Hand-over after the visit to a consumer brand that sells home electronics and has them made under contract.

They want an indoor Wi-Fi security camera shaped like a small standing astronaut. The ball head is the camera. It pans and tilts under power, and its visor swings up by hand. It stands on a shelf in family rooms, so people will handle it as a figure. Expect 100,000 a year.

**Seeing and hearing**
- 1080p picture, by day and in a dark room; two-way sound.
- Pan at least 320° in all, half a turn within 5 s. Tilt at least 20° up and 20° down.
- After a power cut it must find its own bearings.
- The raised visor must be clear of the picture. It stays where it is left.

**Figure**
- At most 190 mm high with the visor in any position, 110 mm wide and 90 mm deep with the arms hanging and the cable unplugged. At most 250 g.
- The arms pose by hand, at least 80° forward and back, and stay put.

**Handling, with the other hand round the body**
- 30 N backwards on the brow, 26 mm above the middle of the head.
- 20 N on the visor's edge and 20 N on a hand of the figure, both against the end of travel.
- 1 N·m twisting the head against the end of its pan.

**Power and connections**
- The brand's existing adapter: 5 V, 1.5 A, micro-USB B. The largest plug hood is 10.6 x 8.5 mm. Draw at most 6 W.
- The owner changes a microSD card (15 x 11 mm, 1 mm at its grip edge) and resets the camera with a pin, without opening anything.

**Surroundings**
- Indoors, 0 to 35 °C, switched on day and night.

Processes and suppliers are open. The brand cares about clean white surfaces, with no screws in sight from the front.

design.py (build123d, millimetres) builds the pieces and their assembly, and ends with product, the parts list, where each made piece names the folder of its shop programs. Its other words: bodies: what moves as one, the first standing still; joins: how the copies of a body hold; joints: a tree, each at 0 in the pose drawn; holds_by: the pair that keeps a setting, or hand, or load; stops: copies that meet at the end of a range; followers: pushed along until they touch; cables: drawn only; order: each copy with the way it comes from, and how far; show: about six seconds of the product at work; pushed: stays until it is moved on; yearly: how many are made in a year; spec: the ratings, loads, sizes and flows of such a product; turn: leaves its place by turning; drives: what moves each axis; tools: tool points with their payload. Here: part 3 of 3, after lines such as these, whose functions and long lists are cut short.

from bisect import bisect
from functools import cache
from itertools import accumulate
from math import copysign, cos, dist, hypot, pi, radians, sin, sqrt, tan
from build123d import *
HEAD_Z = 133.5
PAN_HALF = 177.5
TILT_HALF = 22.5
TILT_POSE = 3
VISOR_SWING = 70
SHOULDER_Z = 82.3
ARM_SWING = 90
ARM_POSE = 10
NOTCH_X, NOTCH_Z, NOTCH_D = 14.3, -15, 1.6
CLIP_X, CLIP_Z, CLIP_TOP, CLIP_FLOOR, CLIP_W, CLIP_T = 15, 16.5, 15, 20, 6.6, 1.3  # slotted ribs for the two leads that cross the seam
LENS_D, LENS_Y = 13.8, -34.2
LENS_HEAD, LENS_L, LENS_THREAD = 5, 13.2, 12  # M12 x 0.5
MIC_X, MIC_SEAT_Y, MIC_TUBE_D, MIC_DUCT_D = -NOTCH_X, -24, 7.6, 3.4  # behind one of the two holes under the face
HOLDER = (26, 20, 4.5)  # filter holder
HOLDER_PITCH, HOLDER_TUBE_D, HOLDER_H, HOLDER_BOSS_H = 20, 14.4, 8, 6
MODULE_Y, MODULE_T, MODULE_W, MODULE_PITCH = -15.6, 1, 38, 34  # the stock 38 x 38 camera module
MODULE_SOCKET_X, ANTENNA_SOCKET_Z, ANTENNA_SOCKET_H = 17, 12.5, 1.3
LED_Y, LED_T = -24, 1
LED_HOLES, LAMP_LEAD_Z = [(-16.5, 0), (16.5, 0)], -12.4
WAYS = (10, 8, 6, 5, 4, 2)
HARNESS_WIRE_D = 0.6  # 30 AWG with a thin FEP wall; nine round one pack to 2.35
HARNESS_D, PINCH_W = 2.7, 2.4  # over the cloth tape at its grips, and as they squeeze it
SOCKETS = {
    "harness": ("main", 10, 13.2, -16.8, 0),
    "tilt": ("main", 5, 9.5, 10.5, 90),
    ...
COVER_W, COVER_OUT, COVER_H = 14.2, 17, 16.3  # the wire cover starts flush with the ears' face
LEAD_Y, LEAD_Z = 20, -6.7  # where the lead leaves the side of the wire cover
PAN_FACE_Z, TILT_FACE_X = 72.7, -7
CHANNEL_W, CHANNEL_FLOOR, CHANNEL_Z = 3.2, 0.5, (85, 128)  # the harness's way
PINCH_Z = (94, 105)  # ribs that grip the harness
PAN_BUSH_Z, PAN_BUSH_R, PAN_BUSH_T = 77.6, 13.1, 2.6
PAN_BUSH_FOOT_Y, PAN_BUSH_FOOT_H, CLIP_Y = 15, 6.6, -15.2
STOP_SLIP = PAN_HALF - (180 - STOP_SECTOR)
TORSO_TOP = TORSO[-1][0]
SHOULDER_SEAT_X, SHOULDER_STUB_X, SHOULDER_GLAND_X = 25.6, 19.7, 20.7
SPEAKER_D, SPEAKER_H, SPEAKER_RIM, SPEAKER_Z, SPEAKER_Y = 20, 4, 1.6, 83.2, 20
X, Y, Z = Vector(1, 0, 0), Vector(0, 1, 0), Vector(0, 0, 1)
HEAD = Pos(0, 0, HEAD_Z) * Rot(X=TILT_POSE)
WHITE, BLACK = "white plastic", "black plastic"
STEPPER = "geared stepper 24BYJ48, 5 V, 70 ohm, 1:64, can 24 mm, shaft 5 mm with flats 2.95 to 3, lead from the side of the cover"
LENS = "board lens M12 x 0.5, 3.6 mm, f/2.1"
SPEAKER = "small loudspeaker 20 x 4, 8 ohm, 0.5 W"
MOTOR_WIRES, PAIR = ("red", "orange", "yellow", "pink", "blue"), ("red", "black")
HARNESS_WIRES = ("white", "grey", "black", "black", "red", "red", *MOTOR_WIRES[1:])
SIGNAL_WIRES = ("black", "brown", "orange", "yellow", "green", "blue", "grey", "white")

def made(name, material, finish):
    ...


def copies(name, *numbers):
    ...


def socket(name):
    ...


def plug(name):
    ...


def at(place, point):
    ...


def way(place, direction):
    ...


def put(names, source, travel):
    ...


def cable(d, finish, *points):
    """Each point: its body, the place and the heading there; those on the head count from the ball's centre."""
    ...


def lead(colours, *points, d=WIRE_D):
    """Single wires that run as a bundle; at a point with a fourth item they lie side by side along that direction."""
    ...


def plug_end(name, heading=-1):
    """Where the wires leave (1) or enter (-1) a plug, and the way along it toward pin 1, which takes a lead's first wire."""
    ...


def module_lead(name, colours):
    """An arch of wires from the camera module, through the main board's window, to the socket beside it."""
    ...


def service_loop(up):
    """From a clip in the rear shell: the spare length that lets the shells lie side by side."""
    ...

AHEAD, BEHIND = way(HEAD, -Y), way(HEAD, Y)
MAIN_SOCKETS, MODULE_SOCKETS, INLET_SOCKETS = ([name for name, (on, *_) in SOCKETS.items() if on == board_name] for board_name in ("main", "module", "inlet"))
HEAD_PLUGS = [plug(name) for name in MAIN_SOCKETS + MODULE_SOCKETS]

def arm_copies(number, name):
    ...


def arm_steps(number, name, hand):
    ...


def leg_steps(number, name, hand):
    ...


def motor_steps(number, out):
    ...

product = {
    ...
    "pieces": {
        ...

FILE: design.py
        **made("Upper arm", "ABS", WHITE), **made("Forearm pin half", "ABS", WHITE), **made("Forearm socket half", "ABS", WHITE),
        **made("Left fist", "ABS", BLACK), **made("Right fist", "ABS", BLACK), **made("Wrist badge", "ABS", BLACK),
        **made("Neck post", "acetal (POM)", "#555555 plastic"), **made("Stop ring", "PA6", WHITE),
        **made("Pan bush", "PA6", WHITE), **made("Tilt bush", "PA6", WHITE), **made("Motor mount", "ABS", BLACK),
        **made("Head front", "ABS", WHITE), **made("Head rear", "ABS", WHITE),
        **made("Visor", "PC", BLACK),
        # The panel is black to the eye and passes infrared; the window is translucent
        **made("Face panel", "PC", BLACK), **made("Lens bezel", "ABS", "#2a2a2a plastic"), **made("Sensor window", "PC", "grey plastic"),
        **made("Lens foam", "foam", "black"), **made("Sensor shade", "silicone", "black rubber"), **made("Microphone boot", "silicone", "black rubber"),
        **made("Main board", "FR4", "green"), **made("LED board", "FR4", "black"), **made("Inlet board", "FR4", "green"),
        "Stepper can": {"bought": STEPPER, "material": "zinc steel", "finish": "zinc steel", "grams": 27},
        "Stepper cover": {"bought": STEPPER, "material": "abs", "finish": "blue plastic", "grams": 1},
        "Stepper shaft": {"bought": STEPPER, "material": "brass", "finish": "brass", "grams": 2},
        # The module carries image sensor, processor, flash and radio with their regulators; its two leads are crimped to suit its sockets
        "Camera module": {"bought": "Wi-Fi IP camera module 38 x 38, 1080p H.264, with card bus, audio and serial port, 5 V 1.2 W", "material": "FR4", "finish": "black", "grams": 6},
        "Photoresistor": {"bought": "4 mm photoresistor GL4528, 20k at 10 lux, 540 nm", "material": "ceramic", "finish": "#c98a4a plastic", "grams": 0.08},
        "Filter holder": {"bought": "M12 lens holder with switched infrared filter, 3.3 V, holes 20 apart", "material": "PC", "finish": BLACK, "grams": 3.5,
                          "threads": [{"male": False, "d": LENS_THREAD, "pitch": 0.5, "from": [0, 0, HOLDER_H], "to": [0, 0, HOLDER[2] - 0.5]}]},
        "Lens barrel": {"bought": LENS, "material": "PC", "finish": BLACK, "grams": 3.5,
                        "threads": [{"male": True, "d": LENS_THREAD, "pitch": 0.5, "from": [0, 0, -LENS_HEAD], "to": [0, 0, -LENS_L]}]},
        "Lens glass": {"bought": LENS, "material": "glass", "finish": "clear", "grams": 0.09},
        "Friction ring": {"bought": "ORING 5x1.5", "material": "rubber NBR", "finish": "black rubber"},
        "Visor ring": {"bought": "ORING 3x1.5", "material": "silicone", "finish": "black rubber"},  # 50 Shore A
        "Microphone": {"bought": "4 mm electret microphone with leads, 2 V, -42 dB", "material": "aluminium", "finish": "aluminium", "grams": 0.05},
        "Speaker basket": {"bought": SPEAKER, "material": "zinc steel", "finish": "zinc steel", "grams": 2.4},
        "Speaker cone": {"bought": SPEAKER, "material": "polyester film", "finish": "black", "grams": 0.08},
        "Antenna": {"bought": "self-adhesive flexible antenna 2.4 GHz, 24 x 8, with coaxial lead and U.FL plug", "material": "polyimide", "finish": "black", "grams": 0.3},
        "Card socket": {"bought": "microSD push-push socket", "material": "stainless steel 304", "finish": "steel", "grams": 0.6},
        "Memory card": {"bought": "microSD card", "material": "epoxy", "finish": BLACK, "grams": 0.25},  # the owner's, not in the box
        "USB socket": {"bought": "micro-USB B receptacle, 5 V 1.8 A", "material": "stainless steel 304", "finish": "steel", "grams": 0.3},
        **{f"{kind} {ways} way": {"bought": f"wire-to-board {kind.lower()} 1.25 mm, {ways} way, 1 A", "material": "PA6", "finish": "#e8e0c8 plastic", "grams": 0.03 * ways}
           for kind in ("Socket", "Plug") for ways in WAYS},
        **{name: {"bought": "TAPPING 2x8"} for name in ("Leg screw", "Chest screw", "Head screw", "Mount screw", "Bush screw")},
        **{name: {"bought": "TAPPING 2x6"} for name in ("Panel screw", "Main board screw", "Module screw", "Holder screw")},
        "Hip screw": {"bought": "TAPPING 2x16"}, "LED board screw": {"bought": "TAPPING 2x5"}, "Motor screw": {"bought": "TAPPING 2.9x6.5"},
    },
    "bodies": {
        "stand": ["Torso back-1", "Torso front-1"],
        "neck": ["Neck post-1", *copies("Stepper shaft", 1, 2)],
        "stop ring": ["Stop ring-1"],
        "head": ["Head front-1", "Head rear-1", "Face panel-1", "Lens bezel-1", "Sensor window-1", "Lens foam-1", "Microphone-1", "Microphone boot-1",
                 "Camera module-1", "Photoresistor-1", "Sensor shade-1", *copies("Module screw", 1, 2, 3),
                 "Main board-1", "LED board-1", "Filter holder-1", "Lens barrel-1", "Lens glass-1", "Card socket-1", "Memory card-1", "Antenna-1",
                 "Motor mount-2", "Stepper can-2", "Stepper cover-2", "Tilt bush-1", *map(socket, MAIN_SOCKETS), *HEAD_PLUGS,
                 *copies("Head screw", 1, 2, 3, 4), *copies("Motor screw", 3, 4), *copies("Mount screw", 3, 4), *copies("Bush screw", 1, 2, 3), *copies("Panel screw", 1, 2),
                 *copies("LED board screw", 1, 2), *copies("Main board screw", 1, 2, 3, 4), *copies("Holder screw", 1, 2)],
        "visor": ["Visor-1", *copies("Visor ring", 1, 2)],
        "left arm": arm_copies(1, "Left"),
        "right arm": arm_copies(2, "Right"),
    },
    "joins": [
        *[[f"Ankle disc-{number}", f"{name} leg outer-1", "glue"] for number, name in ((1, "Left"), (2, "Right"))],
        *[[f"Foot pad-{number}", f"{'Left' if number < 3 else 'Right'} leg {half}-1", "glue"] for number in (1, 2, 3, 4) for half in ("inner", "outer")],
        *[[f"Forearm pin half-{number}", f"Forearm socket half-{number}", "glue"] for number in (1, 2)],
        *[[f"Wrist badge-{number}", f"Forearm {half} half-{number}", "glue"] for number in (1, 2) for half in ("pin", "socket")],
        ["Lens bezel-1", "Face panel-1", "glue"], ["Sensor window-1", "Face panel-1", "glue"],
        ["Microphone boot-1", "Face panel-1", "press"], ["Microphone-1", "Microphone boot-1", "press"],
        ["Photoresistor-1", "LED board-1", "solder"], ["Sensor shade-1", "Photoresistor-1", "press"],
        ["Lens glass-1", "Lens barrel-1", "glue"], ["Lens foam-1", "LED board-1", "glue"], ["Antenna-1", "Head front-1", "glue"], ["Speaker basket-1", "Torso back-1", "glue"],
        ["Card socket-1", "Main board-1", "solder"], ["USB socket-1", "Inlet board-1", "solder"],
        ["Lens barrel-1", "Filter holder-1", "glue"],  # a dab locks the thread once the lens is focused
        ["Memory card-1", "Card socket-1", "press"],  # the socket's push-push latch holds it
        *[[socket(name), on, "solder"] for names, on in ((MAIN_SOCKETS, "Main board-1"), (INLET_SOCKETS, "Inlet board-1")) for name in names],
        *[[plug(name), socket(name), "press"] for name in SOCKETS],  # contacts and a friction latch hold each plug
    ],
    "joints": [
        {"name": "pan", "type": "hinge", "on": "stand", "moves": "neck", "at": [0, 0, TORSO_TOP], "axis": [0, 0, 1], "range": [-PAN_HALF, PAN_HALF]},
        {"name": "stop ring", "type": "hinge", "on": "stand", "moves": "stop ring", "at": [0, 0, PAN_FACE_Z], "axis": [0, 0, 1], "range": [-STOP_SLIP, STOP_SLIP]},
        {"name": "tilt", "type": "hinge", "on": "neck", "moves": "head", "at": [0, 0, HEAD_Z], "axis": [1, 0, 0], "range": [-TILT_HALF - TILT_POSE, TILT_HALF - TILT_POSE]},
        {"name": "visor", "type": "hinge", "on": "head", "moves": "visor", "at": [0, 0, HEAD_Z], "axis": [-1, 0, 0], "range": [0, VISOR_SWING],
         "holds_by": ["Visor ring-1", "Head front-1"]},
        *[{"name": f"{name} shoulder", "type": "hinge", "on": "stand", "moves": f"{name} arm", "at": [hand * SHOULDER_SEAT_X, 0, SHOULDER_Z], "axis": [-1, 0, 0],
           "range": [-ARM_SWING - ARM_POSE, ARM_SWING - ARM_POSE], "holds_by": [f"Friction ring-{number}", "Torso front-1"]}
          for number, name, hand in ((1, "left", 1), (2, "right", -1))],
    ],
    "followers": [{"joint": "stop ring", "between": ["Stop ring-1", "Neck post-1"], "pushed": True}],
    "stops": [
        {"joint": "tilt", "at": TILT_HALF - TILT_POSE, "between": ["Head front-1", "Neck post-1"]},
        {"joint": "tilt", "at": -TILT_HALF - TILT_POSE, "between": ["Head rear-1", "Neck post-1"]},
        *[{"joint": "stop ring", "at": end * STOP_SLIP, "between": ["Stop ring-1", "Pan bush-1"]} for end in (-1, 1)],
        *[{"joint": "visor", "at": angle, "between": ["Visor-1", "Head rear-1"]} for angle in (0, VISOR_SWING)],
        *[{"joint": f"{name} shoulder", "at": end * ARM_SWING - ARM_POSE, "between": [f"Upper arm-{number}", shell]}
          for number, name in ((1, "left"), (2, "right")) for end, shell in ((1, "Torso front-1"), (-1, "Torso back-1"))],
    ],
    # Pull-in and pull-out torque of the stepper after its 64:1 gears; gear friction holds the head with the coils off
    "drives": [
        {"joint": "pan", "by": ["Stepper can-1", "Stepper shaft-1"], "rated": 0.025, "peak": 0.049, "speed": 45, "brake": False},
        {"joint": "tilt", "by": ["Stepper can-2", "Stepper shaft-2"], "rated": 0.025, "peak": 0.049, "speed": 30, "brake": False},
    ],
    "tools": [{"on": "Lens barrel-1", "at": at(HEAD, Y * LENS_Y), "payload_kg": 0}],
    #   5 V: camera module (0.24 A), pan and tilt steppers (0.14 A each, off at rest), infrared LEDs (0.11 A), amplifier (0.1 A), and U2
    #   3.3 V, 0.15 A, linear U2: controller U1, card, the filter's pulsed coil, and through an RC filter the microphone's bias
    #   The head gives off 1.4 W by day and 1.9 W by night: its shell runs 11 K over the room and the module, on polycarbonate bosses, 45 K
    # Neck harness: ten loose wires, pin 1 to pin 1, two each for 5 V, ground and the speaker, and four for the pan coils, taped at the four grips.
    #   Its pan loop wraps the post by three quarters of a turn at most, which takes 50 mm of the 65 between clip and post.
    # Camera module: card lead (card bus, reset button) and control lead (5 V, serial port to U1, sound out and in). Antenna: by its coaxial lead.
    # Pan stepper: DMOS array U3, by the harness, the inlet board and its own lead. Tilt stepper: U3, by its lead.
    "cables": [
        *lead(HARNESS_WIRES, plug_end("harness foot", 1), ("stand", (0, CLIP_Y, 66), Z), ("stand", (0, CLIP_Y, PAN_BUSH_Z + PAN_BUSH_T), Z),
              ("stand", (-4.5, -12.5, 85.5), (-0.9, 0.2, 0.3)), ("stand", (-10, -15.5, 87.5), (-0.05, -1, 0.1)), ("stand", (-4.5, -20, 87.5), X),
              ("stand", (5, -19.5, 86.5), (0.95, 0.3, -0.1)), ("stand", (10.3, -12.5, 85), (0.25, 1, -0.1)), ("stand", (9.8, -3.5, 84.3), (-0.4, 0.9, 0.1)),
              ("neck", (4.8, 0, 87), (-0.75, 0.1, 0.65)), *[("neck", (CHANNEL_FLOOR + HARNESS_D / 2, 0, z), Z) for z in (PINCH_Z[0] - 1, PINCH_Z[1] + 3)],
              ("neck", (6, 0, 118), (0.7, 0.2, 0.7)), ("head", (10.5, 5.5, -12), (0.15, 1, -0.15)), ("head", (8, 12.5, -17), (-0.1, 0.9, -0.35)),
              ("head", (10.5, 17.8, -17), (0.85, 0.5, 0.1)), *service_loop(-1), ("head", (14, 3, -16), (-0.25, -0.95, -0.15)), plug_end("harness"), d=HARNESS_WIRE_D),
        *lead(MOTOR_WIRES, ("stand", (COVER_W / 2, LEAD_Y, PAN_FACE_Z + LEAD_Z), X), ("stand", (10.8, 18.3, 61.5), (0.2, -0.3, -0.9)), ("stand", (13.4, 12, 56.6), (0.15, -1, 0)),
              ("stand", (13.6, 2, 56.6), -Y), ("stand", (11.5, -5, 59), (-0.6, -0.6, 0.45)), ("stand", (7, -8, 60.5), (-0.85, -0.25, -0.45)), plug_end("pan")),
        *lead(PAIR, ("stand", (-6.9, SPEAKER_Y - 3.3, SPEAKER_Z), -X), ("stand", (-10.8, 16.7, 79), -Z), ("stand", (-10.8, 17.5, 63), -Z),
              ("stand", (-13.4, 12, 56.6), (-0.15, -1, 0)), ("stand", (-13.6, 2, 56.6), -Y), ("stand", (-11.8, -5, 59), (0.6, -0.6, 0.45)),
              ("stand", (-7.6, -8, 60.3), (0.85, -0.25, -0.45)), plug_end("speaker")),
        *lead(MOTOR_WIRES, ("head", (TILT_FACE_X + LEAD_Z, LEAD_Y, -COVER_W / 2), -Z), ("head", (-9, 20.5, -11.8), X), ("head", (-4.3, 21, -7), Z),
              ("head", (-4.3, 21, 9), Z), ("head", (2, 20, CLIP_Z - 0.5), (1, -0.1, 0.1)),
              *service_loop(1), ("head", (11.5, 3, 11.5), (-0.45, -0.85, -0.2)), plug_end("tilt")),
        *lead((*PAIR, "yellow", "white"), ("head", (0, LED_Y, LAMP_LEAD_Z), Y, X), ("head", (-6, -19.3, -11.7), -X), ("head", (-14, -19.2, -11.7), -X),
              ("head", (-21, -18.6, -11.9), (-1, 0.3, 0)), ("head", (-24.6, -13.5, -12.4), Y), ("head", (-24.4, -7.5, -12.4), (0.1, 1, 0)),
              ("head", (-20.6, -3, -12.4), X), plug_end("lamp")),
        *lead(PAIR, ("head", (MIC_X, MIC_SEAT_Y + 2.7, NOTCH_Z), Y, X), ("head", (-18, -18.3, -15.6), (-1, 0.1, -0.1)), ("head", (-23.6, -13, -16.6), (-0.15, 1, -0.1)),
              ("head", (-24, -7, -17), Y), ("head", (-21, -3.3, -17), X), plug_end("microphone")),
        *lead(PAIR, ("head", (-HOLDER[0] / 2, -19, 4), -X), ("head", (-21, -18.5, 8), (-0.8, 0.25, 0.55)), ("head", (-24, -13, 13), (-0.1, 0.9, 0.35)),
              ("head", (-24, -7, 14), Y), ("head", (-21, -3.3, 14), X), plug_end("filter")),
        *module_lead("card", SIGNAL_WIRES), *module_lead("control", (*SIGNAL_WIRES[1:5], *PAIR)),
        cable(1.1, "grey plastic", ("head", (10, -6.3, 32.3), (0.8, 0.1, -0.6)), ("head", (13.5, -4, 25), (0.1, 0.35, -0.9)), ("head", (15, -3, 16.5), (0.3, -0.3, -0.9)),
              ("head", (MODULE_SOCKET_X, -9, ANTENNA_SOCKET_Z), -Y), ("head", (MODULE_SOCKET_X, MODULE_Y + ANTENNA_SOCKET_H, ANTENNA_SOCKET_Z), -Y)),
    ],

    # The torso's back lies in a nest that carries head and arms until the front is screwed on
    "order": [
        {"group": "camera", "steps": [
            {"put": ["Camera module-1"]}, put("Filter holder-1", AHEAD, 10), put(copies("Holder screw", 1, 2), BEHIND, 10), put(["Lens barrel-1", "Lens glass-1"], AHEAD, 15)]},
        {"group": "control", "steps": [{"put": ["Main board-1"]}, put("Card socket-1", AHEAD, 8), put([*map(socket, MAIN_SOCKETS)], BEHIND, 8)]},
        {"group": "lamp", "steps": [{"put": ["LED board-1"]}, put(["Photoresistor-1", "Lens foam-1"], AHEAD, 5), put("Sensor shade-1", AHEAD, 6)]},
        {"group": "face", "steps": [
            {"put": ["Face panel-1"]}, put("Lens bezel-1", AHEAD, 10), put(["Sensor window-1", "Microphone boot-1"], BEHIND, 30), put("Microphone-1", BEHIND, 25),
            put("@lamp", BEHIND, 25), put(copies("LED board screw", 1, 2), BEHIND, 25)]},
        {"group": "visor", "steps": [{"put": ["Visor-1"]}, put("Visor ring-1", -X, 5), put("Visor ring-2", X, 5)]},
        {"group": "front of head", "steps": [
            {"put": ["Head front-1"]}, put("@face", BEHIND, 40), put(copies("Panel screw", 1, 2), BEHIND, 30), put("Antenna-1", BEHIND, 15),
            put("@camera", BEHIND, 40), put(copies("Module screw", 1, 2, 3), BEHIND, 25),
            put("@control", BEHIND, 25), put(copies("Main board screw", 1, 2, 3, 4), BEHIND, 25), put(HEAD_PLUGS, BEHIND, 20), put("Memory card-1", way(HEAD, Z), 22),
            {**put("@visor", BEHIND, 15), "turn": {"at": [0, 0, HEAD_Z], "axis": [-1, 0, 0], "angle": 180}}]},  # laid in from behind, and swung over the crown
        {"group": "tilt drive", "steps": [*motor_steps(2, X), put("Neck post-1", X, 15), put("Tilt bush-1", X, 15)]},
        {"group": "pan drive", "steps": [*motor_steps(1, Z), put("Stop ring-1", Z, 15)]},
        {"group": "head", "steps": [
            {"put": ["Head rear-1"]}, put("@tilt drive", AHEAD, 45), put([*copies("Mount screw", 3, 4), *copies("Bush screw", 1, 2, 3)], AHEAD, 30),
            put("@front of head", AHEAD, 45), put(copies("Head screw", 1, 2, 3, 4), BEHIND, 45), put("Pan bush-1", -Z, 12), put("@pan drive", -Z, 15)]},
        {"group": "inlet", "steps": [{"put": ["Inlet board-1"]}, put(["USB socket-1", *map(socket, INLET_SOCKETS)], Z, 8), put([*map(plug, INLET_SOCKETS)], Z, 8)]},
        leg_steps(1, "Left", 1), leg_steps(2, "Right", -1), arm_steps(1, "Left", 1), arm_steps(2, "Right", -1),
        {"put": ["Torso back-1"]},
        put(["Speaker basket-1", "Speaker cone-1"], -Y, 35),
        put("@head", -Y, 45),
        put([*copies("Mount screw", 1, 2), *copies("Bush screw", 4, 5)], -Y, 35),
        put("@inlet", -Y, 45),
        *[put(f"@{name} {limb}", -Y, 45) for limb in ("leg", "arm") for name in ("Left", "Right")],
        put("Torso front-1", -Y, 45),
        put([*copies("Chest screw", 1, 2), *copies("Hip screw", 1, 2)], Y, 45),
    ],
    "show": [
        {"move": {"visor": VISOR_SWING}, "seconds": 1},
        {"move": {"pan": -60, "tilt": -20}, "seconds": 1.3},
        {"move": {"pan": 120, "tilt": 15}, "seconds": 3},
        {"move": {"pan": 0, "tilt": 0}, "seconds": 2},
    ],
    "spec": {"grams": 225, "size": [None, None, 170], "volts": 5, "watts": 6,
             "loads": [{"on": "Head front-1", "newtons": 30, "way": [0, 1, 0], "at": [0, -25, HEAD_Z + 26]},
                       {"joint": "visor", "newtons": 20}, {"joint": "left shoulder", "newtons": 20}, {"joint": "pan", "newton_metres": 1}]},
}
